We keep getting asked for a proper single-door upright laboratory freezer, and I'd like us to build one, about 3,000 a year. It runs at -20 °C, adjustable down to -30 °C in a 30 °C room, and it defrosts itself, because nobody in a lab will chip ice. Aim for at least 420 litres gross. At least 120 standard cryoboxes (133 x 133 x 52 mm, up to 0.5 kg each) must be within reach without unloading the row in front, with some space left for bottles and bags. A bare shelf should take 50 kg, spread out. Whatever holds samples comes out without tools and gets wiped with 70% ethanol.

It has to roll through a doorway 850 mm wide and 2 m high, and be no deeper than 900 mm, handle included. I want it under 110 kg empty. Labs run up to four on one 10 A circuit, so 2.5 A running at most, 230 V 50 Hz, on the usual IEC C13 lead. Refrigerant GWP below 150. The door locks, opens one-handed with no more than 80 N even straight after it was shut, and opens at least 100 degrees. Left less than 80 degrees open, it shuts itself. People will haul on it when it's wide open, say 120 N at the handle. If the mains fails, the alarm must last ten hours, with a volt-free contact for the building. Customers also bring their own probe, up to 8 mm thick.

Factory cost should land near €1,200. We're a refrigeration cabinet shop. We have no big press, and our plastics former can't pull narrow detail in a deep part.

## Design

**1. Boxes set the inside**

Plain shelves would put boxes behind boxes, so most boxes go in drawers. A drawer 295 x 495 x 217 mm takes two boxes across, three deep and four high: 24 boxes, or 12 kg. Its floor is still about 282 mm wide after draft, against 266 mm for two boxes. Six drawers on three shelves hold 144.

One full-width drawer per shelf would save three fronts, but each would hold 24 kg. Two columns are easier to pull.

The shelves are 260 mm apart, which clears a drawer and the beams of the shelf above. A fourth shelf takes bottles, with about 110 mm of height at the back and 200 mm at the front. Two baskets on a low fifth shelf take bags.

**2. Cold that can be defrosted without warming samples**

Cooling tubes in the walls would be cheap, but frost would then grow beside the samples. One finned coil with a fan keeps the frost in one place.

Behind the drawers, two tube rows 50 mm apart and a 25 mm fan would use up the 86 mm of depth we have left, with no air gap behind the condenser. Height is freer, so the coil hangs under the ceiling. The fan blows down a duct that spans the back wall, and five louvres and its open lower end feed the chamber.

The 53 fins stand 8 mm apart to leave room for frost. A 200 W heater thaws them, and a 40 W foil warms the tray. The tray falls at 12 degrees to a drain, which leads to a pan of about 1 litre on the warm compressor.

**3. Walls**

The walls are 0.6 mm steel outside, a formed HIPS liner inside, and poured polyurethane between. The foam is about 60 mm thick or more behind the mouth, except for 49 mm where the shelf supports are let in. Heat gain at -30 °C in a 30 °C room is 0.022 W/m K / 0.065 m x 5.0 m² x 60 K = 100 W. Walls of 40 mm would let in 165 W to save width that the doorway doesn't need.

**4. Shelves without formed grooves**

Our former can't pull narrow grooves in so deep a liner. The grooves are therefore injection-moulded guides, taped behind routed slots and locked in by the foam. One moulding serves both walls, ten heights a side.

A shelf is a 7 mm wire frame with two cross rods and 39 thin wires, over four bent 8 mm trusses. A middle rod carries a third of the load. At 600 N that is 100 N at each end, acting 37 mm from the inner end of the truss weld: 3.7 N m / 33.7 mm³ = 110 MPa, in S355. Shelves lift over 2 mm catches and slide out.

**5. Breaking the seal**

The magnets hold with 9 N/m x 4.44 m = 40 N. Cooling air also sucks the door shut. At 150 Pa over 1.06 m² that adds 160 N, so a fixed handle would need about 100 N.

Instead, the bar turns two levers that push on the cabinet front, with a ratio of 2.3 at the start. That brings the pull to about 35 N with the return springs, before friction. The pushers travel 7.1 mm, of which 2 mm is clearance, so they lift the door edge 5.1 mm. A relief valve in the compressor bay wall lets air in.

**6. Shutting, staying open, stopping**

A spring round the lower hinge pin presses two cams together. Below 90 degrees their ramps close the door with at least 165 N x 40 mm / 2π = 1.05 N m before friction. Beyond that, flat crests meet and the door stays open for loading.

A pin in a slot of the 6 mm door shoe, cut from S500MC steel, stops the swing at 115 degrees. The slot is only 19 mm from the pivot, so 120 N at the handle becomes 120 x 681 / 19 = 4.3 kN. A 250 mm plate inside the door spreads that moment.

**7. Propane near a heater**

Propane meets the GWP limit but burns. The two line joints made inside the liner are cold press-ring couplings, and live heater connections there are moulded in or have sealed plugs. Hot refrigerant runs round the door frame before the capillary, so that the gasket doesn't freeze on.

**8. Mains and alarm**

The compressor circuit takes 1.6 A and the heaters 240 W / 230 V = 1.04 A. Together they would pass 2.5 A, so the controller never runs both. A 2,000 mAh battery allows 200 mA for ten hours. The display's lead passes through the hollow upper hinge pin.

**9. Rolling it in**

Width is 752 mm over the handle bases, which leaves about 49 mm a side in the doorway. Two 8 mm steel runners under the foam take the castors. With 250 kg on the shelves they carry (126 + 250) / 4 = 94 kg each on average, against a rating of 150 kg. If one loses the floor, the diagonal pair beside it can take up to 188 kg each, so a full load has to come out before the freezer is rolled over a sill. On a plain floor castors are reckoned with three of the four bearing, and 376 / 3 = 125 kg is within the rating.

**Making**

- Panels, hinges and brackets: laser-cut and folded, with no press tools. One side panel fits both sides.
- Liner, door liner and drip tray: vacuum-formed, with drafted walls and generous radii.
- Air duct: turret-punched and louvred.
- Drawers, guides, caps, covers and cams: injection-moulded, with draft and even walls.
- Gasket, retainer, handle bar and levers: extruded and sawn.
- Shelves, baskets and condenser: bent and straight wire or tube, resistance-welded, then coated.
- Refrigerant tubes: bent, with lapped joints.
- Bought: compressor, castors, fan, heaters, lock, display, battery, valves and magnets.

**Assembly**

1. Set the runners, frame loop and liner on the floor pan, with the guides and the suction line and capillary already on the liner. Close the back, roof and sides, tape and foam.
2. Fit the compressor and castors.
3. Fit the duct and fan, hang the coil and close its couplings. Braze the drier and pipes in the bay.
4. Fit the board, wiring, drip tray and cover. Mount and braze the condenser, evacuate and charge. The plastic water pan goes in after brazing, followed by shelves, drawers and baskets.
5. Foam the door, then add gasket, lock, display and handle.
6. Pin the closer under load, screw it to the door and hang the door. Fit the upper hinge's cover and the lid.
7. Test earthing and cooling.

**Check against the brief**

- Gross volume 420 L: met. Mean section 610 x 1,418 x 595 mm, less 30 L over the compressor, gives about 480 L. We rate it at 472 L.
- 120 boxes within reach: missed. The drawers hold 144, with the fourth shelf and the baskets left for bottles and bags, but a full drawer overbalances past about 250 mm of travel, and its middle row clears the shelf above only at about 300 mm. For the middle and rear rows it therefore has to be held or lifted out. Without their 96 boxes, 48 are left. Each drawer needs a stop that holds it level with the rear row in reach and frees it only when lifted; the stop's form, the PS drawer's strength there and the cabinet's balance with all six out have to be worked out.
- 50 kg on a bare shelf: worked at 600 N at the rod ends; whole shelf to be load-tested. A drawer is rated at 150 N and its 24 boxes weigh 118 N.
- Doorway and depth: met, 752 wide of 850, 1,793 high of 2,000, 814 deep of 900.
- 110 kg empty: missed, at an estimated 126 kg. Aluminium for the air duct and lid, about 10 kg in steel, saves 10 x (1 - 2.7 / 7.85) = 6.6 kg of the 16 kg. The steel shelves and runners, about 22 kg together, would have to lose the other 9.4 kg and still carry their loads, which is to be worked out, as is the price. Is that worth it to you, or will 126 kg do?
- -30 °C and self-defrost: to be tested.
- 2.5 A running: met on ratings, 2 A. C13 lead: met, with a C14 inlet.
- GWP below 150: met with propane, at about 3.
- 80 N to open: to be tested, since suction is an assumption.
- Opening angle: met, 115 degrees against 100. Self-closing: to be tested with gasket friction.
- 120 N on the open door: to be tested. In S355 the slot would start yielding near an estimated 145 N, a thin margin that comes from the short stop radius. The shoe is therefore cut from S500MC, for 145 x 500 / 355 = 204 N. At that pull the 10 mm stop pin takes 204 x 681 / 19 = 7.3 kN, 3.75 mm above the hinge plate: 7.3 kN x 3.75 mm / 98 mm³ = 279 MPa, which S355 bears.
- Lock: met, with a cam that turns 8 mm in behind a steel keeper. Alarm for ten hours: to be tested. Volt-free contact: missed. Its cable has a grommet, but the relay, the control board's output for it and the terminals have to be worked out.
- 8 mm probe: met, through a 10.2 mm sleeve and a 12 mm hole in the duct. The port's plug is closed, so the gap round a probe is sealed on site, with butyl putty. That putty isn't in the parts list yet and has to be added.
- Removal without tools: met. Drawers and baskets slide out, and the 16 mm grooves let a shelf's 7 mm frame lift over the 2 mm catches. It stays so with drawer stops that free by lifting. Ethanol on stressed HIPS and PS: to be tested.
- €1,200: not costed. Parts, tools and labour have to be priced at 3,000 a year before release. Shared side panels and guides, bought units and folded sheet serve it.

One more weak spot: the cold may bow the door edges by an estimated 3.5 mm, and the gasket follows about 4.5 mm. Both have to be measured on a cold door before we release it, and if the gap opens, the gasket needs deeper folds.

The model that follows has neither drawer stops nor the alarm contact. Both must be put right before we release it. The weight needs your answer before then too.

design.py (build123d, millimetres) builds the pieces and their assembly, and ends with product, the parts list, where each made piece names the folder of its shop programs. Its other words: bodies: what moves as one, the first standing still; joins: how the copies of a body hold; joints: a tree, each at 0 in the pose drawn; stops: copies that meet at the end of a range; followers: pushed along until they touch; rolls: how it runs on the floor; springs: their two ends; order: each copy with the way it comes from, and how far; show: about six seconds of the product at work; set: formed after fitting; along: threaded on before the wire is fixed; carries: the load of its use; yearly: how many are made in a year; spec: the ratings, loads, sizes and flows of such a product; turn: leaves its place by turning; harnesses: wires and cables with their ends, holds and runs, cut to length. Part 1 of 4:

FILE: design.py
"""Upright laboratory freezer, 472 L: fan-cooled, with automatic defrost."""
from functools import cache
from math import cos, radians, sin, sqrt, tan

from build123d import *


# The cabinet's front is y = 0. Pieces that occur once share that origin.
X, Y, Z = Vector(1, 0, 0), Vector(0, 1, 0), Vector(0, 0, 1)
SIDES, CUT = (-1, 1), Mode.SUBTRACT
WALL, DRAFT, SHUT_OFF = 2.5, 1, 3  # mouldings
PILOT, CLEAR = 3.3, 4.8  # holes for the tapping screws

# Cabinet
HALF, DEPTH, BASE, ROOF, TOP = 373.5, 680, 128, 1729, 1777
SKIN, SKIN_R, CORNER_R, RELIEF, FLANGE, ROOF_T = 0.6, 1.5, 3, 4, 30, 1
INNER = HALF - FLANGE - 0.3  # sheets that lie between the side panels' flanges
RAIL_LOW, RAIL_HIGH = 198, 1702  # steel lies under all four magnets
LINER_LAP, SHEET_LAP = 8, 15  # seams that keep the foam in
BACK = DEPTH - SKIN  # outer face of the back sheet
BAY_Y, BAY_Z = 460, 405  # compressor bay
FASCIA_Y, FASCIA_Z, STRIP_HALF, STRIP_T = -9, (ROOF + TOP) / 2, 163, 1
FASCIA_SCREWS = [(x, 13, ROOF + 15) for x in (-230, 0, 230)]
LAMP_X, LAMP_W, SWITCH_X = -85, 60, -140
MAGNET_X = SWITCH_X - 10  # faces one end of the reed
FLANGE_X = 358  # screws in the side panels' flanges
LID_T, LID_SCREWS = 0.8, [Vector(s * FLANGE_X, y, TOP) for s in SIDES for y in (120, DEPTH - 120)]
BEARER_L, BEARERS = 160, [Vector(x, y, ROOF) for x, y in ((-180, 100), (40, 100), (250, 100), (-160, 350), (130, 460))]

# Base
TRACK, CASTOR_Y, REAR_Y, TRAIL, WHEEL_D, PEDAL = 314, 45, 590, 38, 100, Vector(0, -58, 105)
RUNNER_T, RUNNER_HALF, BACKING_T, PLATE_T = 8, 55, 6, 3
SWIVEL_T, FIXED_T, FIXED_H = 3, 2.5, BASE - PLATE_T  # castor plates 100 x 85, with holes at 80 x 60
SWIVEL_HOLES, FIXED_HOLES = ([Vector(u * i, v * j, BASE) for i in SIDES for j in SIDES] for u, v in ((40, 30), (30, 40)))
RUNNER_HOLES = [at + Y * CASTOR_Y for at in SWIVEL_HOLES] + [at + Y * REAR_Y for at in FIXED_HOLES]
CASTOR_BOLTS = [at + X * s * TRACK for at in RUNNER_HOLES for s in SIDES]

# Liner
LINER_T, LINER_HALF, LINER_LOW, LINER_HIGH, LINER_BACK = 1, 310, 235, 1663, 615
MOUTH_HALF, MOUTH_LOW, MOUTH_HIGH, MOUTH_Y, MOUTH_DRAFT = 337, 207, 1688, 20, 10
STEP_Y, STEP_Z = 400, 470
DIMPLE_D, DIMPLE_H = 12, 2  # two dimples nest in the top corners of the shell's opening, and set the liner for foaming
FORM_R, BACK_R = 11, 17  # so deep a draw takes no tighter corners
GROOVE_X, GROOVE_H, GROOVE_END, GROOVES = 322, 16, 545, 10
GUIDE_T, GUIDE_LAP = 2, 8  # the grooves are mouldings, foamed in flush behind slots in the liner
CATCH_Y, CATCH_H = 33, 2  # a shelf is lifted over this to come out
VALVE = Vector(0, STEP_Y, 372)

# Shelves, drawers and baskets
SHELF_Z, SHELF_PITCH, SHELF_Y, SHELF_TILT, SHELF_RUN = 514, 260, 37, 0.3, 485
SLOPE = Y.rotate(Axis.X, DRAFT)  # of the liner's floor
SHELF_HALF, SHELF_DEPTH, GRID_HALF, GRID_DEPTH = 317, 503, 298, 345
ROD_D, TRUSS_D, WIRE_D, WIRES, WIRE_PITCH, TRUSS_DROP = 7, 8, 2.5, 39, 15, 21
TIE_L = 110
DECK, BUTT = ROD_D / 2 + WIRE_D, 0.05  # top of a shelf's wires; half the gap at a butt weld
COLUMN_X, SKID_HALF = 150, 9 * WIRE_PITCH - WIRE_D / 2 - 0.5
DRAWER_W, DRAWER_D, DRAWER_H, DRAWER_Y = 295, 495, 217, 44
BAND_H, BAND_T, BAND_WALL, SCOOP_HALF, SCOOP_H, SCOOP_D = 24, 8, 3, 132, 71, 24
BASKET_HALF, BASKET_REACH, BASKET_H, BASKET_DIP, BASKET_PITCH, BASKET_LEAN, RIM_D = 146, 168, 208, 34, 36, 6, 5

# Door
FRONT, REAR, DOOR_LOW, DOOR_TOP, RETURN, CAP_H = -57, -12, 173, 1775, 10, 7
BULGE_HALF, BULGE_LOW, BULGE_HIGH, BULGE_Y = 325, 213, 1676, 10
RIB_ZS, RIB_HALF, RIB_H = [1542 - 170 * k for k in range(8)], 252, 16
RIB_R, BULGE_R = 8.5, 10  # tighter corners form unevenly
SEAL_HALF, SEAL_LOW, SEAL_HIGH = 350, 191, 1712
SEAL_SIDE = [(0.8, -16.8), (3, -13.9), (3, -13.2), (2.1, -13.2), (2.1, -12), (10, -12), (10, -11.2), (3.5, -11.2),
             (10.9, -7.9), (10.9, -7.3), (3.5, -4), (6, -4), (6, 0.5)]  # unsqueezed; deep folds with walls of 0.5 follow the cold door's bow
SEAL_ROOMS = [[(0.4, -15.8), (1.2, -14.2), (1.2, -12)], [(2.3, -11.2), (10.3, -7.6), (2.5, -4.1)], [(5.2, -3.4), (5.2, -0.3)]]  # dart, bellows, magnet
RETAINER_T, RETAINER_IN, RETAINER_OUT = 1.2, 7, 17.7  # its wings lap the door's liner and skin
RETAINER = [(-RETAINER_IN, -12), (-RETAINER_IN, -13), (-15, -13), (-15, -14.2), (-5.6, -14.2), (-5.6, -18.6), (5.6, -18.6), (5.6, -13.8),
            (RETAINER_OUT, -13.8), (RETAINER_OUT, -12.6), (13.2, -12.6), (13.2, -12)]
RETAINER_SLOT = [(2.3, -12), (2.3, -13.2), (4.4, -13.2), (4.4, -17.4)]  # the dart catches 0.7 behind each lip
LOCK_X, LOCK_Z, LOCK_L = 286, 1746, 56
KEEPER_X, KEEPER_HALF, KEEPER_T = 30 - LOCK_X, 17, 4
KEEPER_STUDS = [Vector(KEEPER_X, y, ROOF) for y in (35, 68)]
RECESS_W, RECESS_H, RECESS_D, RECESS_Z = 200, 31, 12, 1748  # in the header's inner face
HEADER_END, HEADER_STEP = 316, 2
BEZEL, BEZEL_Z, SCREEN_W, SCREEN_H = 102, 1712, 50, 38

# Hinges and closer
PIVOT, SWING = Vector(358, -33, 0), 115
SEAT_X, SEAT_Z, SEAT_HALF = 336, 151, 22  # middle of the two main screws, and their distance from it
SEAT_HOLES = [(-SEAT_HALF, 0), (SEAT_HALF, 0), (0, -10)]
HINGE_T, TOP_SEAT_Y, TOP_HINGE_X, TOP_HINGE_Y = 4, 40, 268, (-47, 78)
CABLE_HOLE, CAP_SCREWS = Vector(315, 45, TOP), [Vector(283, y, TOP + HINGE_T) for y in (20, 62)]
POST_T, POST_STUDS = 5, [Vector(x, y, ROOF) for x in (279, 314) for y in (28, 68)]  # under the upper hinge
LOWER_T, LOWER_X, SHOE_T, SHOE_PLATE_L = 5, SEAT_X - 33, 6, 250
SHOE_SCREWS = [Vector(x, y, DOOR_LOW) for x, y in ((311, -48), (324, -48), (311, -35), (333, -25))]
HINGE_Z = DOOR_LOW - SHOE_T - 1
PIN_D, PIN_PLAY, PIN_H, PIN_TAIL, SLEEVE_D = 10, 0.05, 109, LOWER_T + 4, 25  # closer
COIL_D, COIL_WIRE, COIL_L = 21, 3, 62
CAM_D, CAM_H, CAM_LEAD, CAM_RAMP, CAM_FLAT, CLOSES = 22.6, 13, 40, 99, 35, 90  # the door shuts itself from CLOSES degrees
CAM_Z, LOBE_H, CAM_LIFT = DOOR_LOW + COIL_L + CAM_H, CAM_LEAD * CAM_RAMP / 360, CAM_LEAD * CLOSES / 360
KEY_L, KEY_W, KEY_ANGLE = 29, 4.8, 55
CROSS, CROSS_D, CROSS_Z = X.rotate(Axis.Z, KEY_ANGLE + CLOSES), 4, CAM_Z + 2 * LOBE_H - CAM_LIFT + CAM_H / 2
STOP_R, STOP_ANGLE, STOP_L = 19, 70, PIN_TAIL + SHOE_T + 0.5  # door stop
STOP = PIVOT + (X * STOP_R).rotate(Axis.Z, STOP_ANGLE)

# Handle, from the door's front left corner
HANDLE_Z, ARM_PITCH, ARM_H, BAR_L = 1326, 248, 40, 348
BAR_X, BAR_W, BAR_T, REACH, OVERHANG, BASE_MOUTH = 50, 27, 15, 45, 5, 34
FULCRUM, PULL = Vector(18, -37, 0), 35
NOSE, NOSE_R, PUSHER_T, PUSHER_W = Vector(4, -32, 0), 3, 2, 14
TAB_Y = NOSE.Y + NOSE_R
STROKE = (NOSE - FULCRUM).rotate(Axis.Z, -PULL).Y - (NOSE - FULCRUM).Y
SPRING_X, SPRING_D, SPRING_WIRE, SPRING_L, POCKET_X = 7.2, 10, 0.9, -TAB_Y - PUSHER_T, 13.2
FOOT_SCREWS, HANDLE_PLATE_T, PUSHER_GAP = [(26, -2.8, 12.4 * s) for s in SIDES], 4, 2
ARMS = [Vector(-HALF, FRONT, HANDLE_Z + s * ARM_PITCH / 2) for s in SIDES]

# Evaporator housing
COVER_Y, COVER_LOW, CHEEK_Y, CHEEK_END, CHEEK_X, CHEEK_T, CHEEK_TOP = 32, 1523, 44, 400, 215, 1.5, 1652
COVER_SCREWS = [(290 * s, COVER_Y, z) for s in SIDES for z in (1545, 1640)]
CEILING = Pos(0, MOUTH_Y, LINER_HIGH) * Rot(X=-DRAFT)
HANGERS = [CEILING * Pos(232 * s, y) for s in SIDES for y in (60, 360)]  # the evaporator hangs from these four screws
DUCT_Y, DUCT_HALF, DUCT_T, DUCT_R, DUCT_NOTCH = 560, 300, 1, 26, 32  # it spans from wall to wall, so that no air passes round the coil
DUCT_SCREWS = [(270 * s, LINER_BACK - DUCT_T, z) for s in SIDES for z in (640, 900, 1470)]
LOUVRE_L, LOUVRES = 540, [(1375, 40, 2.5)] + [(1330 - k * SHELF_PITCH, 45, 10) for k in range(4)]  # upper edge, height, depth
TRAY_Y, TRAY_Z, TRAY_STEP, TRAY_RIM, TRAY_T, TRAY_TRIM, FALL = 90, 1508, 1516, 1523, 1.5, 6, tan(radians(12))
TRAY_PLANE = Plane((0, TRAY_Y, TRAY_Z), x_dir=X, z_dir=(0, FALL, 1))
RAIL_SCREWS = [(200 * s, DUCT_Y - DUCT_T, TRAY_STEP - 12) for s in SIDES]
DRAIN, DRAIN_WAY, DRAIN_BORE, DRAIN_D, SPOUT_L = TRAY_PLANE.from_local_coords((0, 450, 7.6)), TRAY_PLANE.y_dir, 12, 20, 105
HOLDER_Y, HOLDER_L, HOLDER_H, HOLDER_T = 145, 100, 65, 26
HOLDER_SCREWS = [(28 * s, -38) for s in SIDES]
TUBE_D, EXPANDED_D, BEND_D, TUBE_PITCH, TUBE_Y, TUBE_Z, TUBE_END, LINE_X = 8, 8.4, 7, 50, 185, 1560, 228, 250
FIN_YS, FIN_T, FIN_PITCH, FINS = (160, 360), 0.5, 8, 53
HEATER_YS, HEATER_Z, HEATER_END, BOOT_L, STRAP_H = (200, 320), 1515, -230, 22, 16
STRAP_SCREWS = [Vector(s * CHEEK_X, sum(HEATER_YS) / 2, HEATER_Z - (TUBE_D + STRAP_H) / 2) for s in SIDES]
PASSES = [(TUBE_Y + i * TUBE_PITCH, TUBE_Z + j * TUBE_PITCH) for j in range(2) for i in range(4)]
LEFT = -CHEEK_X - CHEEK_T  # outer face of the left cheek
SENSORS, CUTOUT, TRAY_LEAD = [Vector(LEFT, 110, 1630), Vector(LEFT, 260, 1630)], Vector(LEFT, 260, 1585), Vector(LEFT, 125, 1575)
COIL_PLUG, TRAY_PLUG = Vector(-280, 350, 1630), TRAY_LEAD + X * 90
CHEEK_EARTH, CUTOUT_SCREWS = Vector(LEFT, 358, 1610), [CUTOUT + Y * 12 * s for s in SIDES]
FAN, FAN_HOLES = Vector(0, DUCT_Y, 1585), [Vector(52.5 * i, 0, 52.5 * j) for i in SIDES for j in SIDES]
DUCT_NUTS = [(x, DUCT_Y + DUCT_T, z) for x, _, z in [FAN + at for at in FAN_HOLES] + RAIL_SCREWS]

# Back wall and compressor bay
LINE_Y, DRAIN_Y, JOINT_Y, PORT = 655, 663, 452, Vector(-245, DEPTH, 1405)
SLEEVE_OD, SLEEVE_ID, SLEEVE_L = 14, 10.2, 80
ROOF_SLEEVES = [Vector(-260, y, ROOF + 3) for y in (420, 470)]
PUTTY_L = 15
CORD_CLIPS, CORD_EYE = [Vector(-190, BACK, 1650 - 400 * k) for k in range(4)], Vector(-11, 4.2, 0)
CONDENSER_Y, CONDENSER_D, CONDENSER_WIRES, CONDENSER_WIRE_D, CONDENSER_PITCH = 707, 5.5, 80, 2, 6
ROWS = [1440 - 50 * k for k in range(21)]
LOOP_X, LOOP_TOP, LOOP_IN, LOOP_OUT = 358, 1716, Vector(288, 620, 182), Vector(LINE_X, 600, 182)
BRACKETS = [(x * s, BACK, z) for x, z in ((325, 430), (264, ROWS[1] + 14)) for s in SIDES]
COMPRESSOR, POT_H = Vector(0, 570, BASE), 184
MOUNTS = [Vector(115 * i, 55 * j, 0) for i in SIDES for j in SIDES]
SUCTION_STUB, HOT_STUB = Vector(60, 80, 134), Vector(-60, 80, 84)  # bottoms of the sockets

# Electrical compartment under the lid
BOARD, BOARD_W, BOARD_D, BOARD_T = Vector(-225, 560, ROOF + 7), 160, 110, 1.6
BOARD_HOLES = [(x, y, 0) for x in (5, BOARD_W - 5) for y in (5, BOARD_D - 5)]
INLET, OUTLET = Vector(-310, DEPTH, FASCIA_Z), Vector(-270, DEPTH, FASCIA_Z)
EARTH, SUPPLY_EARTH = Vector(-310, 570, ROOF), Vector(-332, 580, ROOF)  # the supply's earth has a stud of its own
BONDS = {"left panel": (Vector(-310, 260, ROOF), Vector(SKIN - HALF, 340, FASCIA_Z), X),  # stud, tab and its way out of the sheet
         "right panel": (Vector(310, 260, ROOF), Vector(HALF - SKIN, 340, FASCIA_Z), -X),
         "lid": (Vector(200, 440, ROOF), Vector(200, 540, TOP), -Z)}
DOOR_CLIP, ROOF_CLIP = Vector(55, -38, ROOF + WALL + 0.32), Vector(297, 110, ROOF)  # the first is reached through the display's opening
HINGE_WAY = (CABLE_HOLE - PIVOT - Z * TOP).normalized()
DOOR_PLUG = PIVOT + Z * (TOP + HINGE_T + 2.5) + HINGE_WAY * 52
ALARM_OUTLET, BATTERY = Vector(-40, DEPTH, FASCIA_Z), Vector(30, 600, ROOF)
BATTERY_L, BATTERY_H, BATTERY_STUDS = 86, 15, [BATTERY + Y * 56 * s for s in SIDES]


def box(xs, ys, zs, mode=Mode.ADD):
    """A block between two values on each axis."""
    with Locations((min(xs), min(ys), min(zs))):
        Box(*(abs(b - a) for a, b in (xs, ys, zs)), align=Align.MIN, mode=mode)


def seat(at, out):
    """The place of a piece whose z axis points along out."""
    return Plane(Vector(at), x_dir=Y if abs(out.X) == 1 else X - out * out.X, z_dir=out).location


def pins(starts, way, d, length, mode=Mode.ADD):
    with Locations(*[seat(at, way) for at in starts]):
        Cylinder(d / 2, length, align=(Align.CENTER, Align.CENTER, Align.MIN), mode=mode)


def holes(places, axis, d, reach=8):
    pins([Vector(at) - axis * reach for at in places], axis, d, 2 * reach, CUT)


def mirrored(half):
    return half + [(-u, v) for u, v in reversed(half)]


def prism(plane, outline, length, taper=0, both=False, r=0):
    with BuildPart() as part:
        with BuildSketch(plane):
            Polygon(*outline, align=None)
        extrude(amount=length, dir=plane.z_dir, taper=taper, both=both)
        if r:
            fillet(part.edges() - part.faces().sort_by(plane.location.z_axis)[0].edges(), r)
    return part.part


def pad(at, way, w, h, depth, r=0, taper=DRAFT, crown=0):
    """A drafted block on a rectangle about at, with corner radius r and its far edges rounded by crown."""
    with BuildPart() as part:
        with BuildSketch():
            Rectangle(w, h)
        extrude(amount=depth, taper=taper)
        if r:
            fillet(part.edges().filter_by(Plane.XY, reverse=True), r)
        if crown:
            fillet(part.faces().sort_by(Axis.Z)[-1].edges(), crown)
    return seat(at, way) * part.part


def ridge(at, way, foot, top, height, crown=0):
    """A flat-topped pyramid."""
    (w, h), (a, b) = foot, top
    with BuildPart() as part:
        Wedge(w, height, h, (w - a) / 2, (h - b) / 2, (w + a) / 2, (h + b) / 2, (90, 0, 0), (Align.CENTER, Align.MIN, Align.CENTER))
        if crown:
            fillet(part.edges() - part.faces().sort_by(Axis.Z)[0].edges(), crown)
    return seat(at, way) * part.part


def turned(profile):
    with BuildPart() as part:
        with BuildSketch(Plane.XZ):
            Polygon(*profile, align=None)
        revolve(axis=Axis.Z)
    return part.part


def boss(at, way, d, length, taper=DRAFT):
    return seat(at, way) * turned([(0, 0), (d / 2, 0), (d / 2 - length * tan(radians(taper)), length), (0, length)])


def folded(plane, middle, t, span, r=SKIN_R):
    """Sheet folded along a middle line, with inside radius r, between two offsets of the plane."""
    with BuildPart() as part:
        with BuildSketch(plane.offset(span[0])):
            with BuildLine():
                FilletPolyline(*middle, radius=r + t / 2)
            trace(line_width=t)
        extrude(amount=span[1] - span[0], dir=plane.z_dir)
    return part.part


def bent(corners, d, r, wall=0):
    """Wire or tube, bent to radius r at each corner."""
    with BuildPart() as part:
        with BuildLine() as path:
            FilletPolyline(*corners, radius=r)
        with BuildSketch(Plane(Vector(corners[0]), z_dir=Vector(corners[1]) - Vector(corners[0]))):
            Circle(d / 2)
            if wall:
                Circle(d / 2 - wall, mode=CUT)
        sweep(path=path.wire())
    return part.part


def straight(d, length, bore=0):
    return turned([(bore / 2, 0), (d / 2, 0), (d / 2, length), (bore / 2, length)])


def drafted(depth):
    return depth * tan(radians(DRAFT))


def feet(part, y):
    """The edges round what stands on, or is sunk into, the innermost face at y."""
    level = [f for f in part.faces().filter_by(Axis.Y) if abs(f.center().Y - y) < 0.01]
    return min(level, key=lambda f: f.bounding_box().diagonal).inner_wires().edges()


def tray_floor(y):
    return TRAY_Z - (y - TRAY_Y) * FALL


def drain_axis(y):
    return DRAIN + DRAIN_WAY * ((y - DRAIN.Y) / DRAIN_WAY.Y)


# ---- Cabinet

def make_side_panel():
    m, lip = SKIN / 2, HALF - FLANGE
    with BuildPart() as panel:
        add(folded(Plane.XY, [(lip, m), (HALF - m, m), (HALF - m, DEPTH - m), (lip, DEPTH - m)], SKIN, (BASE + RELIEF, TOP - RELIEF), CORNER_R))
        add(folded(Plane.XZ, [(lip, BASE + m), (HALF - m, BASE + m), (HALF - m, TOP - m), (lip, TOP - m)], SKIN, (RELIEF - DEPTH, -RELIEF), CORNER_R))
        holes([(FLANGE_X, y, SEAT_Z) for y in (0, DEPTH)], Y, 6.6)  # alike at both ends, so one panel serves both sides
        holes([(FLANGE_X, y + s * SEAT_HALF, TOP) for y in (TOP_SEAT_Y, DEPTH - TOP_SEAT_Y) for s in SIDES], Z, 6.6)
        holes(LID_SCREWS, Z, 5)
        holes(CASTOR_BOLTS + [(x, DEPTH - y, z) for x, y, z in CASTOR_BOLTS], Z, 9)
    return panel.part


def make_floor_pan():
    m = SKIN / 2
    with BuildPart() as pan:  # its front lip is the lower rail
        add(folded(Plane.YZ, [(m, RAIL_LOW), (m, BASE + m), (DEPTH - RELIEF, BASE + m)], SKIN, (-INNER, INNER)))
        box((RUNNER_HALF - TRACK, TRACK - RUNNER_HALF), (BAY_Y + 2, DEPTH), (0, BAY_Z), CUT)
        holes([(s * (SEAT_X + u), 0, SEAT_Z + v) for s in SIDES for u, v in SEAT_HOLES[::2]], Y, 6.6)
        holes(CASTOR_BOLTS, Z, 9)
    return pan.part


def back_folds():
    """The back sheet, with flanges that lap floor pan, roof and side panels."""
    m, side = SKIN / 2, HALF - 1.5 * SKIN
    low, top, y, z = BASE + SKIN + m, ROOF - ROOF_T - m, BAY_Y + m, BAY_Z - m
    with BuildPart() as sheet:
        add(folded(Plane.YZ, [(y - SHEET_LAP, low), (y, low), (y, z), (BACK - m, z), (BACK - m, top), (BACK - SHEET_LAP, top)],
                   SKIN, (RELIEF - HALF, HALF - RELIEF)))
        add(folded(Plane.XY, mirrored([(side, y - SHEET_LAP), (side, y)]), SKIN, (BASE + RELIEF, BAY_Z - 3)))
        add(folded(Plane.XZ, mirrored([(side, z + SHEET_LAP), (side, z)]), SKIN, (RELIEF - DEPTH, -BAY_Y - 3)))
        for s in SIDES:  # the runners pass here
            box((s * (TRACK - RUNNER_HALF - 0.5), s * HALF), (0, DEPTH), (BASE, BASE + SKIN + RUNNER_T + 0.5), CUT)
    return sheet.part


def make_back_sheet():
    with BuildPart() as sheet:
        add(back_folds())
        holes([PORT], Y, SLEEVE_OD + 0.4)
        holes(BRACKETS + CORD_CLIPS, Y, PILOT)
        for (x, _, z), d in [(LOOP_IN, FRAME_LOOP[1])] + [(line[0][-1], line[1]) for line in (FRAME_LOOP, CAPILLARY, SUCTION_LINE)]:
            holes([(x, BAY_Y, z)], Y, d + 0.6)
        holes([(VALVE.X, BAY_Y, VALVE.Z)], Y, 25)
        holes([(0, DRAIN_Y, BAY_Z)], Z, DRAIN_D + 0.4)
    return sheet.part


def make_top_rail():
    m, z = SKIN / 2, ROOF - ROOF_T - SKIN / 2
    return folded(Plane.YZ, [(m, RAIL_HIGH), (m, z), (32, z)], SKIN, (-INNER, INNER))


def make_roof():
    m, y = ROOF_T / 2, FASCIA_SCREWS[0][1] - ROOF_T / 2
    with BuildPart() as roof:  # floor and rear wall of the electrical compartment
        add(folded(Plane.YZ, [(y, ROOF + 24), (y, ROOF - m), (DEPTH - m, ROOF - m), (DEPTH - m, TOP)], ROOF_T, (RELIEF - HALF, HALF - RELIEF)))
        add(folded(Plane.XZ, mirrored([(HALF - SKIN - m, ROOF + SHEET_LAP), (HALF - SKIN - m, ROOF - m)]), ROOF_T, (RELIEF - DEPTH, -20)))
        for s in SIDES:
            box((s * INNER, s * HALF), (DEPTH - RELIEF, DEPTH), (ROOF - 2, TOP), CUT)
        box((SWITCH_X - 25, LAMP_X + 40), (0, 20), (ROOF - 2, TOP), CUT)  # way for the leads of lamp and switch
        box((KEEPER_X - KEEPER_HALF - 1, KEEPER_X + KEEPER_HALF + 1), (0, 20), (ROOF - 2, TOP), CUT)
        box((TOP_HINGE_X, HALF), (0, 20), (ROOF - 2, TOP), CUT)
        holes(FASCIA_SCREWS, Y, CLEAR)
        holes(ROOF_SLEEVES, Z, SLEEVE_OD + 0.4)
        holes([BOARD + at for at in BOARD_HOLES], Z, 4.2, 10)
        holes([EARTH, SUPPLY_EARTH, *KEEPER_STUDS, *POST_STUDS, *BATTERY_STUDS, *[stud for stud, _, _ in BONDS.values()]], Z, 4)
        holes([ALARM_OUTLET], Y, 12)
        add(seat(OUTLET, -Y) * (straight(12, ROOF_T) & make_block(14, 10.8, ROOF_T)), mode=CUT)  # two flats keep the cord grip from turning
        holes([(x, DEPTH, FASCIA_Z + s * 4) for x in range(-180, -100, 8) for s in SIDES], Y, 3.5)  # air and the buzzer's sound
        with Locations(INLET):  # cut-out for an IEC 60320 C14 inlet
            Box(27.5, 4, 32, mode=CUT)
    return roof.part


def make_lid():
    z = TOP + LID_T / 2
    with BuildPart() as lid:  # lies on the flanges and bearers; its rear lip sheds spills behind the roof's wall
        add(folded(Plane.YZ, [(1, TOP - 7), (1, z), (DEPTH + 2, z), (DEPTH + 2, TOP - 5.5)], LID_T, (RELIEF - HALF, HALF - RELIEF)))
        box((-HALF, 1 - INNER), (0, 4), (ROOF, TOP + 1), CUT)
        box((TOP_HINGE_X - 0.5, HALF), (0, TOP_HINGE_Y[1] + 0.5), (ROOF, TOP + 1), CUT)
        holes(LID_SCREWS, Z, CLEAR)
    return lid.part


def make_lid_bearer():
    low, high = ROOF_T / 2, TOP - ROOF - ROOF_T / 2
    return folded(Plane.XZ, [(SHEET_LAP, low), (0, low), (0, high), (SHEET_LAP, high)], ROOF_T, (-BEARER_L / 2, BEARER_L / 2))


def make_battery_strap():
    m, half = ROOF_T / 2, BATTERY_L / 2 + 2
    with BuildPart() as strap:
        add(folded(Plane.YZ, mirrored([(half + 19, m), (half, m), (half, BATTERY_H + m)]), ROOF_T, (-12, 12)))
        holes([at - BATTERY for at in BATTERY_STUDS], Z, CLEAR)
    return strap.part


def make_backing_plate():
    with BuildPart() as plate:
        with BuildSketch():
            with Locations((0, -5)):
                RectangleRounded(66, 32, 3)
            with Locations(*SEAT_HOLES):  # M6
                Circle(3, mode=CUT)
        extrude(amount=-BACKING_T)
    return plate.part


def make_hinge_post():
    low, high, web = ROOF + POST_T / 2, TOP - SKIN - POST_T / 2, FLANGE_X - 22
    with BuildPart() as post:  # ties the upper hinge to the foamed roof
        add(folded(Plane.XZ, [(TOP_HINGE_X + 2, low), (web, low), (web, high), (HALF - RELIEF, high)], POST_T, (-TOP_HINGE_Y[1], -7), POST_T))
        holes([(FLANGE_X, TOP_SEAT_Y + s * SEAT_HALF, TOP) for s in SIDES], Z, 6)  # M6
        holes(POST_STUDS, Z, 5)
    return post.part


@cache
def chamber(grow):
    """The forming tool of the liner, grown by a wall's thickness."""
    middle, outside, inside = (LINER_LOW + LINER_HIGH) / 2, FORM_R + grow, FORM_R - grow
    with BuildPart() as room:
        add(pad((0, MOUTH_Y, middle), Y, 2 * (LINER_HALF + grow), LINER_HIGH - LINER_LOW + 2 * grow, LINER_BACK - MOUTH_Y + grow, 30 + grow))
        with BuildSketch(Plane.YZ) as step:  # over the compressor bay
            Polygon((STEP_Y + grow, BASE), (DEPTH, BASE), (DEPTH, STEP_Z + 8 - grow), (STEP_Y + grow, STEP_Z - grow), align=None)
            fillet(step.vertices().group_by(Axis.X)[0].sort_by(Axis.Y)[-1], BACK_R - grow)
        extrude(amount=HALF, both=True, mode=CUT)
        fillet([e for e in room.edges() if e.bounding_box().min.Y > STEP_Y - 1 and not (e.length > HALF and STEP_Z - 20 < e.center().Z < STEP_Z + 2)], BACK_R + grow)
        add([ridge((s * x, STEP_Y + grow, 360), Y, (32, 170), (6, 120), 2) for x in range(60, 261, 40) for s in SIDES])  # air flutes
        add(pad((0, 0, (MOUTH_LOW + MOUTH_HIGH) / 2), Y, 2 * (MOUTH_HALF + grow), MOUTH_HIGH - MOUTH_LOW + 2 * grow, MOUTH_Y + grow,
                16 + grow, MOUTH_DRAFT, outside))
        fillet(feet(room, MOUTH_Y + grow), inside)
        box((-HALF, HALF), (-10, SKIN + grow), (BASE, TOP))
        fillet(feet(room, SKIN + grow), inside)
        r = DIMPLE_D ** 2 / 8 / DIMPLE_H + DIMPLE_H / 2
        with Locations(*[(s * (INNER - DIMPLE_D / 2), SKIN - DIMPLE_H + r, RAIL_HIGH - 0.3 - DIMPLE_D / 2) for s in SIDES]):
            Sphere(r - grow, mode=CUT)
    return room.part


HOLDERS = [Pos(s * (LINER_HALF - drafted(HOLDER_Y - MOUTH_Y)), HOLDER_Y, tray_floor(HOLDER_Y) + 0.25) * Rot(Z=s * DRAFT)
           * Plane((0, 0, 0), x_dir=Y * -s, z_dir=X * -s).location for s in SIDES]
ANCHORS = ([seat((x, LINER_BACK + LINER_T, z), Y) for x, _, z in DUCT_SCREWS]
           + [place * seat((u, v, -LINER_T), -Z) for place in HOLDERS for u, v in HOLDER_SCREWS]
           + [place * Pos(Z=LINER_T) for place in HANGERS]
           + [seat(Y * -SKIN + at, -Y) for at in BRACKETS + CORD_CLIPS])
SLEEVES = [seat(PORT, -Y)] + [seat(at, -Z) for at in ROOF_SLEEVES]
SEATS = [seat((s * SEAT_X, SKIN, SEAT_Z), -Y) for s in SIDES]
GROOVE_ZS = [SHELF_Z + (GROOVE_H - ROD_D) / 2 - drafted(SHELF_HALF - LINER_HALF) + k * SHELF_PITCH / 3 for k in range(GROOVES)]
GUIDES = [Pos(Z=z) * Rot(Y=90 - 90 * s) for s in SIDES for z in GROOVE_ZS]
SLOT_X, SLOT_HALF, SLOT_END, SLOT_R = GROOVE_X + GUIDE_T + 0.3, GROOVE_H / 2 + GUIDE_T + 0.3, GROOVE_END + GUIDE_T + 1.5, 3


def liner_body():
    """The liner and all that it encloses."""
    with BuildPart() as body:
        add(chamber(LINER_T))
        box((-INNER - LINER_LAP, INNER + LINER_LAP), (-DIMPLE_H, DEPTH), (RAIL_LOW - LINER_LAP, RAIL_HIGH + LINER_LAP), Mode.INTERSECT)
    return body.part


def make_liner():
    with BuildPart() as liner:
        add(liner_body())
        add(chamber(0), mode=CUT)
        with Locations(*SLEEVES):
            Cylinder(SLEEVE_OD / 2 + 0.2, 2 * SLEEVE_L, mode=CUT)
        with Locations(*ANCHORS):
            Cylinder(CLEAR / 2, 6, mode=CUT)
        for at, d in LINER_HOLES:
            holes([at], Y, d)
        with Locations(*GUIDES):
            add(guide_slot(), mode=CUT)
    return liner.part


def guide_slot(play=0, end_play=0):
    with BuildPart() as slot:
        box((LINER_HALF - 20, SLOT_X - play), (0, SLOT_END - end_play), (play - SLOT_HALF, SLOT_HALF - play))
        fillet(slot.edges().filter_by(Plane.XY), SLOT_R - play)
    return slot.part


def behind_wall(depth):
    """What lies more than depth behind the face of the liner's right wall."""
    x, y = LINER_HALF + depth, MOUTH_Y + depth
    with BuildPart() as part:
        with BuildSketch() as plan:
            Polygon((x, y), (HALF, y), (HALF, y + DEPTH), (x - drafted(DEPTH), y + DEPTH), align=None)
            fillet(plan.vertices().sort_by_distance((x, y, 0))[0], FORM_R)  # clears the formed corner
        extrude(amount=SHELF_PITCH / 2, both=True)
    return part.part


def groove(grow):
    """The room for a shelf's edge, grown by a wall's thickness."""
    lead = 12
    w, h = (size + 2 * (grow + drafted(lead)) for size in (GROOVE_END, GROOVE_H))
    return pad((LINER_HALF - lead, GROOVE_END / 2, 0), X, w, h, GROOVE_X - LINER_HALF + lead + grow, 1.5 + grow, crown=1 + grow)


def guide_body():
    """A guide's trough, and the flange that laps the liner."""
    with BuildPart() as body:
        add(pad((LINER_HALF - 12, GROOVE_END / 2, 0), X, GROOVE_END + 2 * (GUIDE_T + GUIDE_LAP), 2 * (SLOT_HALF + GUIDE_LAP), 12 + FORM_R - 1, 4))
        add(behind_wall(LINER_T + GUIDE_T), mode=CUT)
        add(groove(GUIDE_T))
        fillet([e for e in body.edges(Select.NEW) if e.center().X > LINER_HALF - 10 and e.center().Y > 0], GUIDE_T / 2)
    return body.part


def make_shelf_guide():
    with BuildPart() as guide:  # alike above and below, so that it serves both walls
        add(guide_body() & behind_wall(LINER_T))
        add(guide_slot(0.3, 1.5) & behind_wall(0) - behind_wall(LINER_T))
        add(groove(0), mode=CUT)
        for s in SIDES:
            catch = [(CATCH_Y - y, s * (GROOVE_H / 2 - z)) for y, z in ((-0.5, -1), (0, CATCH_H), (1.5, CATCH_H), (8, -1))]
            add(prism(Plane.YZ.offset(GROOVE_X), catch, LINER_HALF - GROOVE_X + 1, DRAFT))
    return guide.part


ANCHOR_BACK = [(9, 1.5), (4.5, 1.5), (4.2, 20), (0, 20)]


def make_screw_anchor():
    return turned([(PILOT / 2 + 0.1, 0), (9, 0), *ANCHOR_BACK, (0, 18), (PILOT / 2 - 0.1, 18)])


def make_wall_sleeve():
    return straight(SLEEVE_OD, SLEEVE_L, SLEEVE_ID)


def make_port_plug():
    return turned([(0, 2.5), (0, 0), (3, 0), (3.2, -12), (4.8, -12), (5.5, -8), (5.1, -7), (5.5, -3), (5.14, -2), (5.14, 0), (8, 0), (8, 2.5)])


def cabinet_room():
    """What the outer shell encloses."""
    low, back, top = BASE + SKIN, BACK - SKIN, ROOF - ROOF_T
    with BuildPart() as room:
        add(prism(Plane.YZ, [(SKIN, low), (BAY_Y, low), (BAY_Y, BAY_Z), (back, BAY_Z), (back, top), (SKIN, top)], HALF - SKIN, both=True))
        fillet([e for e in room.edges() if e.center() != Vector(0, BAY_Y, BAY_Z)], CORNER_R)
    return room.part


def cabinet_inserts():
    """What the foam is poured round; nuts and screws lie under taped caps."""
    loop, drain, suction = (bent(corners, d + 0.1, r) for corners, d, r, _ in (FRAME_LOOP, DRAIN_TUBE, SUCTION_LINE))
    capillary = bent(CAPILLARY[0], CAPILLARY[1] + 1, CAPILLARY[2])  # with its bead of solder
    guide = guide_body()
    return [*[place * straight(SLEEVE_OD, SLEEVE_L) for place in SLEEVES], seat(VALVE, Y) * straight(24.6, 70),
            *[place * turned([(0, -0.5), (9, -0.5), *ANCHOR_BACK]) for place in ANCHORS], back_folds(), loop, drain, suction + capillary,
            *[place * (pad((0, -5, 0), -Z, 66, 32, BACKING_T, 3, 0) + [boss(at, -Z, 8, 11) for at in SEAT_HOLES])
              + Pos(X=s * TRACK) * (pad((0, DEPTH / 2, BASE), Z, 2 * RUNNER_HALF, DEPTH, SKIN + RUNNER_T, taper=0) + [boss(at, Z, 10, 14) for at in RUNNER_HOLES])
              for s, place in zip(SIDES, SEATS)],
            *[place * guide for place in GUIDES], pad((0, 16, ROOF), -Z, 2 * INNER, 32, ROOF_T + SKIN, taper=0)]


def make_cabinet_foam():
    with BuildPart() as foam:
        add(cabinet_room())
        add(liner_body(), mode=CUT)
        add(cabinet_inserts(), mode=CUT)
    return foam.part


def fascia_notches():
    """For the keeper and the lamp; their edges lean, as the mould's halves shut there."""
    return [pad((KEEPER_X, 0, ROOF + 2), -Y, 2 * KEEPER_HALF + 3, 5, -FASCIA_Y - WALL, taper=SHUT_OFF),
            pad((LAMP_X, 0, ROOF + 3), -Y, LAMP_W + 2, 8, -FASCIA_Y, taper=SHUT_OFF)]


def make_fascia():
    high = TOP - ROOF
    with BuildPart() as fascia:
        box((-HALF, HALF), (-WALL, 0), (ROOF, TOP))
        add(ridge((0, -WALL, FASCIA_Z), -Y, (640, high), (610, high - 0.3), -FASCIA_Y - WALL))
        add(ridge((0, 0, FASCIA_Z), -Y, (639, high - 2 * WALL), (609, high - 2 * WALL - 0.3), -FASCIA_Y - WALL, WALL / 2), mode=CUT)
        for x, y, z in FASCIA_SCREWS:
            add(boss((x, FASCIA_Y + WALL, z), Y, 9, y - ROOF_T - FASCIA_Y - WALL))
            add(boss((x, y, z), -Y, PILOT + 0.2, 17, 0.6), mode=CUT)
        box((-LOCK_X - 13, -LOCK_X + 13), (FASCIA_Y, 0), (LOCK_Z - 12, LOCK_Z + 25), CUT)  # the lock's cam enters here
        box((-LOCK_X, KEEPER_X), (FASCIA_Y, FASCIA_Y + 0.8), (LOCK_Z - 12, LOCK_Z + 25), CUT)  # sunk panel over the keeper
        add(fascia_notches(), mode=CUT)
    return fascia.part


def make_fascia_strip():
    with BuildPart() as strip:
        box((-STRIP_HALF, STRIP_HALF), (FASCIA_Y - STRIP_T, FASCIA_Y), (ROOF, TOP))
    return strip.part


def make_lock_keeper():
    y, z = FASCIA_Y + WALL + 0.3 + KEEPER_T / 2, ROOF + KEEPER_T / 2
    with BuildPart() as keeper:
        add(folded(Plane.YZ, [(y, ROOF + 30), (y, z), (80, z)], KEEPER_T, (KEEPER_X - KEEPER_HALF, KEEPER_X + KEEPER_HALF), KEEPER_T))
        holes(KEEPER_STUDS, Z, 4.3)
    return keeper.part


def make_runner():
    with BuildPart() as runner:  # lies in the foam, and carries the hinge's backing plate
        box((-RUNNER_HALF, RUNNER_HALF), (SKIN + BACKING_T, REAR_Y + 55), (BASE + SKIN, BASE + SKIN + RUNNER_T))
        holes(RUNNER_HOLES, Z, 8, 10)  # M8
    return runner.part


def make_compressor_plate():
    z, half = -PLATE_T / 2, TRACK + 45
    with BuildPart() as plate:  # clamped between the rear castors and the cabinet
        add(folded(Plane.YZ, [(-95, -25), (-95, z), (95, z), (95, -25)], PLATE_T, (-half, half), PLATE_T))
        holes(MOUNTS, Z, 6)
        holes([at - COMPRESSOR for at in CASTOR_BOLTS], Z, 9)
    return plate.part


# ---- Shelves, drawers and baskets

def frame(half, depth):
    return mirrored([(BUTT, depth), (half, depth), (half, 0)]), ROD_D, 12


def basket_leg(reach, rim, floor):
    """Foot and tip of a leaning wire that touches the inside of the rim."""
    lean, gap = radians(BASKET_LEAN), (RIM_D + WIRE_D) / 2
    return [(reach - gap / cos(lean) + (z - rim) * tan(lean), z) for z in (floor, rim + 2)]


TRUSS_TOP, TRUSS_R = -(ROD_D + TRUSS_D) / 2, 12
TRUSS_PEAK = TRUSS_TOP + TRUSS_R * (sqrt(2) - 1)
TRUSS_HALF = [(294, TRUSS_TOP), (280, TRUSS_TOP), (263, -TRUSS_DROP), (TRUSS_DROP + TRUSS_PEAK, -TRUSS_DROP)]
RIM_HALF = [(BUTT, BASKET_REACH, BASKET_H), (BASKET_HALF, BASKET_REACH, BASKET_H), (BASKET_HALF, -BASKET_REACH, BASKET_H),
            (BASKET_HALF, -BASKET_REACH, BASKET_H - BASKET_DIP)]
SHELF_FRAME, GRID_FRAME = frame(SHELF_HALF, SHELF_DEPTH), frame(GRID_HALF, GRID_DEPTH)
TRUSS = [(x, 0, z) for x, z in TRUSS_HALF] + [(0, 0, TRUSS_PEAK)] + [(-x, 0, z) for x, z in TRUSS_HALF[::-1]], TRUSS_D, TRUSS_R
BASKET_RIM = RIM_HALF + [(-x, y, z) for x, y, z in RIM_HALF[::-1]], RIM_D, 10
BASKET_RIB = [(x, 0, z) for x, z in mirrored(basket_leg(BASKET_HALF, BASKET_H, WIRE_D / 2)[::-1])], WIRE_D, 8
BASKET_STAVE = ([(0, y, z) for y, z in basket_leg(BASKET_REACH, BASKET_H, 1.5 * WIRE_D)[::-1]]
                + [(0, -y, z) for y, z in basket_leg(BASKET_REACH, BASKET_H - BASKET_DIP, 1.5 * WIRE_D)]), WIRE_D, 8


def make_shelf_frame():
    return bent(*SHELF_FRAME)


def cross_rod(half):
    return Pos(Z=ROD_D / 2 - half) * straight(ROD_D, 2 * half - ROD_D)


def make_shelf_rod():
    return cross_rod(SHELF_HALF)


def make_truss_tie():
    return straight(TRUSS_D, TIE_L)


def make_shelf_wire():
    return straight(WIRE_D, SHELF_DEPTH + 4)


def make_grid_frame():
    return bent(*GRID_FRAME)


def make_grid_rod():
    return cross_rod(GRID_HALF)


def make_grid_wire():
    return straight(WIRE_D, GRID_DEPTH + 4)


def make_truss():
    return bent(*TRUSS)


def make_basket_rim():
    return bent(*BASKET_RIM)


def make_basket_rib():
    return bent(*BASKET_RIB)


def make_basket_stave():
    return bent(*BASKET_STAVE)


def grip_notch():
    return pad((0, 0, 0), -Z, 2 * SCOOP_HALF + 16, 20, SCOOP_H + 5, taper=SHUT_OFF)


def make_drawer():
    middle = (0, DRAWER_D / 2, 0)
    with BuildPart() as drawer:  # origin: the middle of the top front edge
        add(pad(middle, -Z, DRAWER_W, DRAWER_D, DRAWER_H, 5, crown=4))
        add(pad(middle, -Z, DRAWER_W - 2 * WALL, DRAWER_D - 2 * WALL, DRAWER_H - WALL, 5 - WALL, crown=4 - WALL), mode=CUT)
        add(grip_notch(), mode=CUT)
        add([pad((s * (SKID_HALF - 0.8), DRAWER_D / 2, -DRAWER_H), -Z, 1.6, DRAWER_D - 30, 2) for s in SIDES])  # run between the shelf's wires
        add(boss((WIRE_PITCH / 2, DRAWER_D / 2, -DRAWER_H), -Z, 6, 2))
    return drawer.part


def scoop(grow):
    with BuildPart() as part:
        add(prism(Plane.YZ, [(0, -SCOOP_H - 2.2 * grow), (SCOOP_D + 1.1 * grow, -BAND_H), (0, -BAND_H)], DRAWER_W / 2, both=True))
        add(prism(Plane.XY, mirrored([(SCOOP_HALF + 1.8 * grow, 0), (SCOOP_HALF - 45 + 1.8 * grow, 30)]), -DRAWER_H), mode=Mode.INTERSECT)
    return part.part


def finger_room():
    """From the scoop up behind the band; the scoop's upper edge leans, as the mould's halves shut there."""
    front, rear = BAND_WALL - BAND_T, SCOOP_D + 5
    low = -BAND_H - (rear - front) * tan(radians(SHUT_OFF))
    return prism(Plane.YZ, [(front, -BAND_H), (rear, low), (rear, 4 - BAND_H), (front, 4 - BAND_H)], SCOOP_HALF, both=True)


def make_drawer_grip():
    t, middle, hollow = 2, (0, 0, -BAND_H / 2), BAND_T - BAND_WALL
    with BuildPart() as grip:  # fingers enter the scoop and hook behind the band
        add(pad(middle, -Y, DRAWER_W, BAND_H, BAND_T, crown=1.5))
        box((3 - DRAWER_W / 2, DRAWER_W / 2 - 3), (-t, 0), (-SCOOP_H - 9, 1 - BAND_H))
        add(scoop(t))
        add([scoop(0), finger_room(), pad(middle, -Y, DRAWER_W - 2 * t, BAND_H - 2 * BAND_WALL, hollow, 1.5, crown=1)], mode=CUT)
        add(pad((0, 0, -(SCOOP_H + 10) / 2), -Y, 2 * SCOOP_HALF, SCOOP_H - 10, hollow, taper=0), mode=CUT)
        fillet(grip.edges().sort_by_distance(Z * -SCOOP_H)[0], t)
        add(pad((0, 0, -BAND_WALL / 2), Y, 2 * SCOOP_HALF, BAND_WALL, 20))  # stiffens the band
        for s in SIDES:  # ribs that are cemented to the drawer's front
            add(pad((s * (SCOOP_HALF + 9.5), -hollow, -BAND_H / 2), Y, 2.4, BAND_H - BAND_WALL, hollow))
    return grip.part


# ---- Door

def make_door_skin():
    m = SKIN / 2
    with BuildPart() as skin:
        add(folded(Plane.XY, mirrored([(HALF - RETURN, REAR - m), (HALF - m, REAR - m), (HALF - m, FRONT + m)]), SKIN, (DOOR_LOW, DOOR_TOP)))
        with BuildSketch(Plane.XZ.offset(-FRONT)):
            with Locations((-LOCK_X, LOCK_Z)):  # two flats keep the lock from turning
                Circle(9.6)
                Rectangle(16.2, 20, mode=Mode.INTERSECT)
            with Locations((LOCK_X, LOCK_Z)):
                Circle(9.6)
            with Locations((0, BEZEL_Z)):
                RectangleRounded(SCREEN_W + 18, SCREEN_H + 14, 2)
        extrude(amount=-SKIN, mode=CUT)
        holes([arm + at for arm in ARMS for at in FOOT_SCREWS], Y, 4.5)
    return skin.part


def header_body(wall):
    """The door header, or its hollow: a band along the top with a pocket behind the display."""
    y = FRONT + SKIN
    deep = REAR - SKIN - y - wall
    with BuildPart() as body:
        add(pad((0, y, (ROOF + DOOR_TOP) / 2), Y, 2 * (HALF - 2.2 - wall), DOOR_TOP - ROOF - 2 * wall, deep))
        add(pad((0, y, BEZEL_Z), Y, 90 - 2 * wall, 70 - 2 * wall, deep - RECESS_D))
        if wall:
            add(pad((0, REAR - SKIN, RECESS_Z - wall), -Y, RECESS_W + 2 * wall, RECESS_H + 4 * wall, RECESS_D + wall), mode=CUT)
            fillet(body.edges() - body.faces().sort_by(Axis.Y)[0].edges(), wall / 2)
        else:
            fillet(body.edges(Select.NEW), WALL / 2)
    return body.part


def make_door_header(drilled=True):
    rear, inside = REAR - SKIN, REAR - FRONT - 2 * SKIN - WALL
    w, h = HALF - RETURN - 1 - HEADER_END, DOOR_TOP - ROOF - 2
    with BuildPart() as header:
        add(header_body(0))
        add(header_body(WALL), mode=CUT)
        add(pad((0, rear, RECESS_Z), -Y, RECESS_W, RECESS_H, RECESS_D, 1.5, crown=1), mode=CUT)
        for s in SIDES:  # raised ends
            at = Vector(s * (HEADER_END + w / 2), rear, (ROOF + DOOR_TOP) / 2)
            add(ridge(at, Y, (w, h), (w - 6, h - 3), HEADER_STEP))
            add(ridge(at - Y * WALL, Y, (w - 3, h - 8), (w - 9, h - 12), HEADER_STEP), mode=CUT)
        add(boss((-LOCK_X, rear - WALL, LOCK_Z), -Y, 24.6, inside, 0.5))  # takes the pull of the lock's nut
        add(boss((-LOCK_X, FRONT, LOCK_Z), Y, 20.2, REAR - FRONT, 0.5), mode=CUT)
        holes([(LOCK_X, rear, LOCK_Z)], Y, 20, 0.8)  # knock-out for a left-hand door
        if drilled:
            holes([PIVOT + Z * DOOR_TOP], Z, 14)
    return header.part


def cap_room(grow):
    """The hollow of the door's bottom cap, grown by a wall's thickness."""
    front, rear = FRONT + SKIN, REAR - SKIN - RETAINER_T
    return pad((0, (front + rear) / 2, DOOR_LOW + CAP_H), -Z, 2 * (HALF - SKIN - 2 + grow), rear - front - 2 * (2 - grow), CAP_H - 2 + grow,
               1.5 + grow / 2, crown=1 - grow / 2)


def closer_room(grow):
    """The bore for the closer, with two keyways, grown by a wall's thickness."""
    high = PIN_H - 2 + grow
    with BuildPart() as room:
        add(boss((0, 0, 0), Z, SLEEVE_D + 2 * grow, high, 0.5))
        add(pad((0, 0, 0), Z, KEY_L + 2 + 2 * grow, KEY_W + 1.6 + 2 * grow, high, 0.3 + grow, 0.5))
        if grow:
            fillet(room.edges(Select.NEW).filter_by(Plane.XY, reverse=True), grow / 2)
    return Pos(PIVOT + Z * DOOR_LOW) * Rot(Z=KEY_ANGLE) * room.part


def make_door_cap():
    with BuildPart() as cap:  # its sleeve keeps the foam from the closer
        add(cap_room(2))
        add(cap_room(0), mode=CUT)
        add([closer_room(2), boss((0, PIVOT.Y, DOOR_LOW), -Z, 28, 1.5, 30)])
        add(closer_room(0), mode=CUT)
        holes(SHOE_SCREWS, Z, 5.5)
    return cap.part


def make_shoe_plate():
    with BuildPart() as plate:  # lies on the cap's floor, and spreads the stop's moment along the door
        add(pad((PIVOT.X - SLEEVE_D / 2 - 3 - SHOE_PLATE_L / 2, (FRONT + REAR - RETAINER_T) / 2, DOOR_LOW + 2), Z, SHOE_PLATE_L, 36, SHOE_T, 3, 0))
        holes(SHOE_SCREWS, Z, 5)  # M5
    return plate.part


@cache
def door_form(grow):
    """The door's foam as the inner liner shapes it, grown by a wall's thickness."""
    less = LINER_T - grow
    face, bulge = REAR - less, BULGE_Y - less
    with BuildPart() as rib:
        with BuildLine() as path:  # its ends dip into the face
            y, r = BULGE_Y + RIB_H - RIB_R, RIB_R - less
            FilletPolyline(*mirrored([(RIB_HALF + 80, y - 24), (RIB_HALF, y)]), radius=300)
        with BuildSketch(Plane(path.wire() @ 0, x_dir=Z, z_dir=path.wire() % 0)) as section:
            apex = r / sin(radians(20))
            Polygon(*mirrored([((apex + RIB_H) * tan(radians(20)), -RIB_H)]), (0, apex), align=None)
            fillet(section.vertices().sort_by(Axis.Y)[-1], r)
        sweep(path=path.wire())
        split(bisect_by=Plane(Y * (bulge - 0.5), z_dir=Y))
    with BuildPart() as form:
        box((SKIN - HALF, HALF - SKIN), (FRONT + SKIN, face), (DOOR_LOW, ROOF))
        add(pad((0, face, (BULGE_LOW + BULGE_HIGH) / 2), Y, 2 * (BULGE_HALF - less), BULGE_HIGH - BULGE_LOW - 2 * less, bulge - face,
                BULGE_R + 4 + grow, 10, BULGE_R + grow))
        fillet(feet(form, face), BULGE_R + less)
        add([Pos(Z=z) * rib.part for z in RIB_ZS])
        fillet(feet(form, bulge), BULGE_R + less)
        add([ridge((0, bulge, z + s * 52), -Y, (530, 48), (490, 12), 3) for z in RIB_ZS for s in SIDES], mode=CUT)
    return form.part


def make_door_liner():
    inset = RETAINER_IN + 0.3
    with BuildPart() as liner:
        add(door_form(LINER_T))
        add(door_form(0), mode=CUT)
        box((inset - SEAL_HALF, SEAL_HALF - inset), (FRONT, SHELF_Y), (SEAL_LOW + inset, SEAL_HIGH - inset), Mode.INTERSECT)
    return liner.part

def door_room():
    """What skin, liner and bottom cap enclose."""
    with BuildPart() as room:
        add(door_form(0))
        fillet([e for e in room.edges().filter_by(Axis.Z) if abs(e.center().X) > HALF - 1], SKIN_R)
        box((-HALF, HALF), (FRONT, 0), (DOOR_LOW, DOOR_LOW + CAP_H), CUT)
        add(cap_room(0))
    return room.part


def door_inserts():
    plate = pad((33, 0, 0), Y, 60, 60, SKIN + HANDLE_PLATE_T, 3, 0) + [boss(at, Y, 5.4, 11) for at in FOOT_SCREWS]
    return [closer_room(2), header_body(0), make_shoe_plate() + [boss(at + Z * 2, Z, 7, 11) for at in SHOE_SCREWS], *[Pos(arm) * plate for arm in ARMS],
            *[place * mitred(RETAINER, [], SEAL_HIGH - SEAL_LOW) for place in UPRIGHTS], *[place * mitred(RETAINER, [], 2 * SEAL_HALF) for place in CROSSES]]


def make_door_foam():
    with BuildPart() as foam:
        add(door_room())
        add(door_inserts(), mode=CUT)
    return foam.part


UPRIGHTS = [Pos(s * SEAL_HALF, 0, (SEAL_LOW + SEAL_HIGH) / 2) * Rot(Y=90 - 90 * s) for s in SIDES]
CROSSES = [Pos(Z=SEAL_LOW) * Rot(Y=90), Pos(Z=SEAL_HIGH) * Rot(Y=-90)]


def mitred(section, rooms, length):
    with BuildPart() as strip:
        add(prism(Plane.XY, section, length, both=True))
        for room in rooms:
            add(prism(Plane.XY, mirrored(room), length, both=True), mode=CUT)
        mitres = [(-20, 20 - length / 2), (20, -20 - length / 2), (20, length / 2 + 20), (-20, length / 2 - 20)]
        add(prism(Plane.XZ, mitres, 20, both=True), mode=Mode.INTERSECT)
    return strip.part


def make_gasket_upright():
    return mitred(mirrored(SEAL_SIDE), SEAL_ROOMS, SEAL_HIGH - SEAL_LOW)


def make_gasket_cross():
    return mitred(mirrored(SEAL_SIDE), SEAL_ROOMS, 2 * SEAL_HALF)


def make_retainer_upright():
    return mitred(RETAINER, [RETAINER_SLOT], SEAL_HIGH - SEAL_LOW)


def make_retainer_cross():
    return mitred(RETAINER, [RETAINER_SLOT], 2 * SEAL_HALF)


def make_bezel():
    with BuildPart() as bezel:
        with BuildSketch():
            RectangleRounded(BEZEL, BEZEL, 1.5)
            RectangleRounded(SCREEN_W + 0.6, SCREEN_H + 0.6, 0.8, mode=CUT)
        extrude(amount=2)
    return bezel.part


# ---- Handle

def base_hollow():
    """Rooms in the handle's base: for the lever, for the pusher, and where the lever swings out."""
    deep = BASE_MOUTH + OVERHANG - 2.4
    return (pad((BASE_MOUTH, -REACH / 2 - 0.2, 0), -X, REACH - 5, ARM_H - 4, deep, 1, 0.5, 0.8)
            + pad((BASE_MOUTH, 22, 0), -X, 60, PUSHER_W + 1.8, deep, taper=0.5)
            + pad((-1.2, REAR - FRONT, 0), -Y, 4.2, PUSHER_W + 2.4, 64, 0.6, 0.6)
            + pad((BASE_MOUTH, -REACH, 0), -X, 10, ARM_H - 2.3, BASE_MOUTH - 11.5, taper=SHUT_OFF))
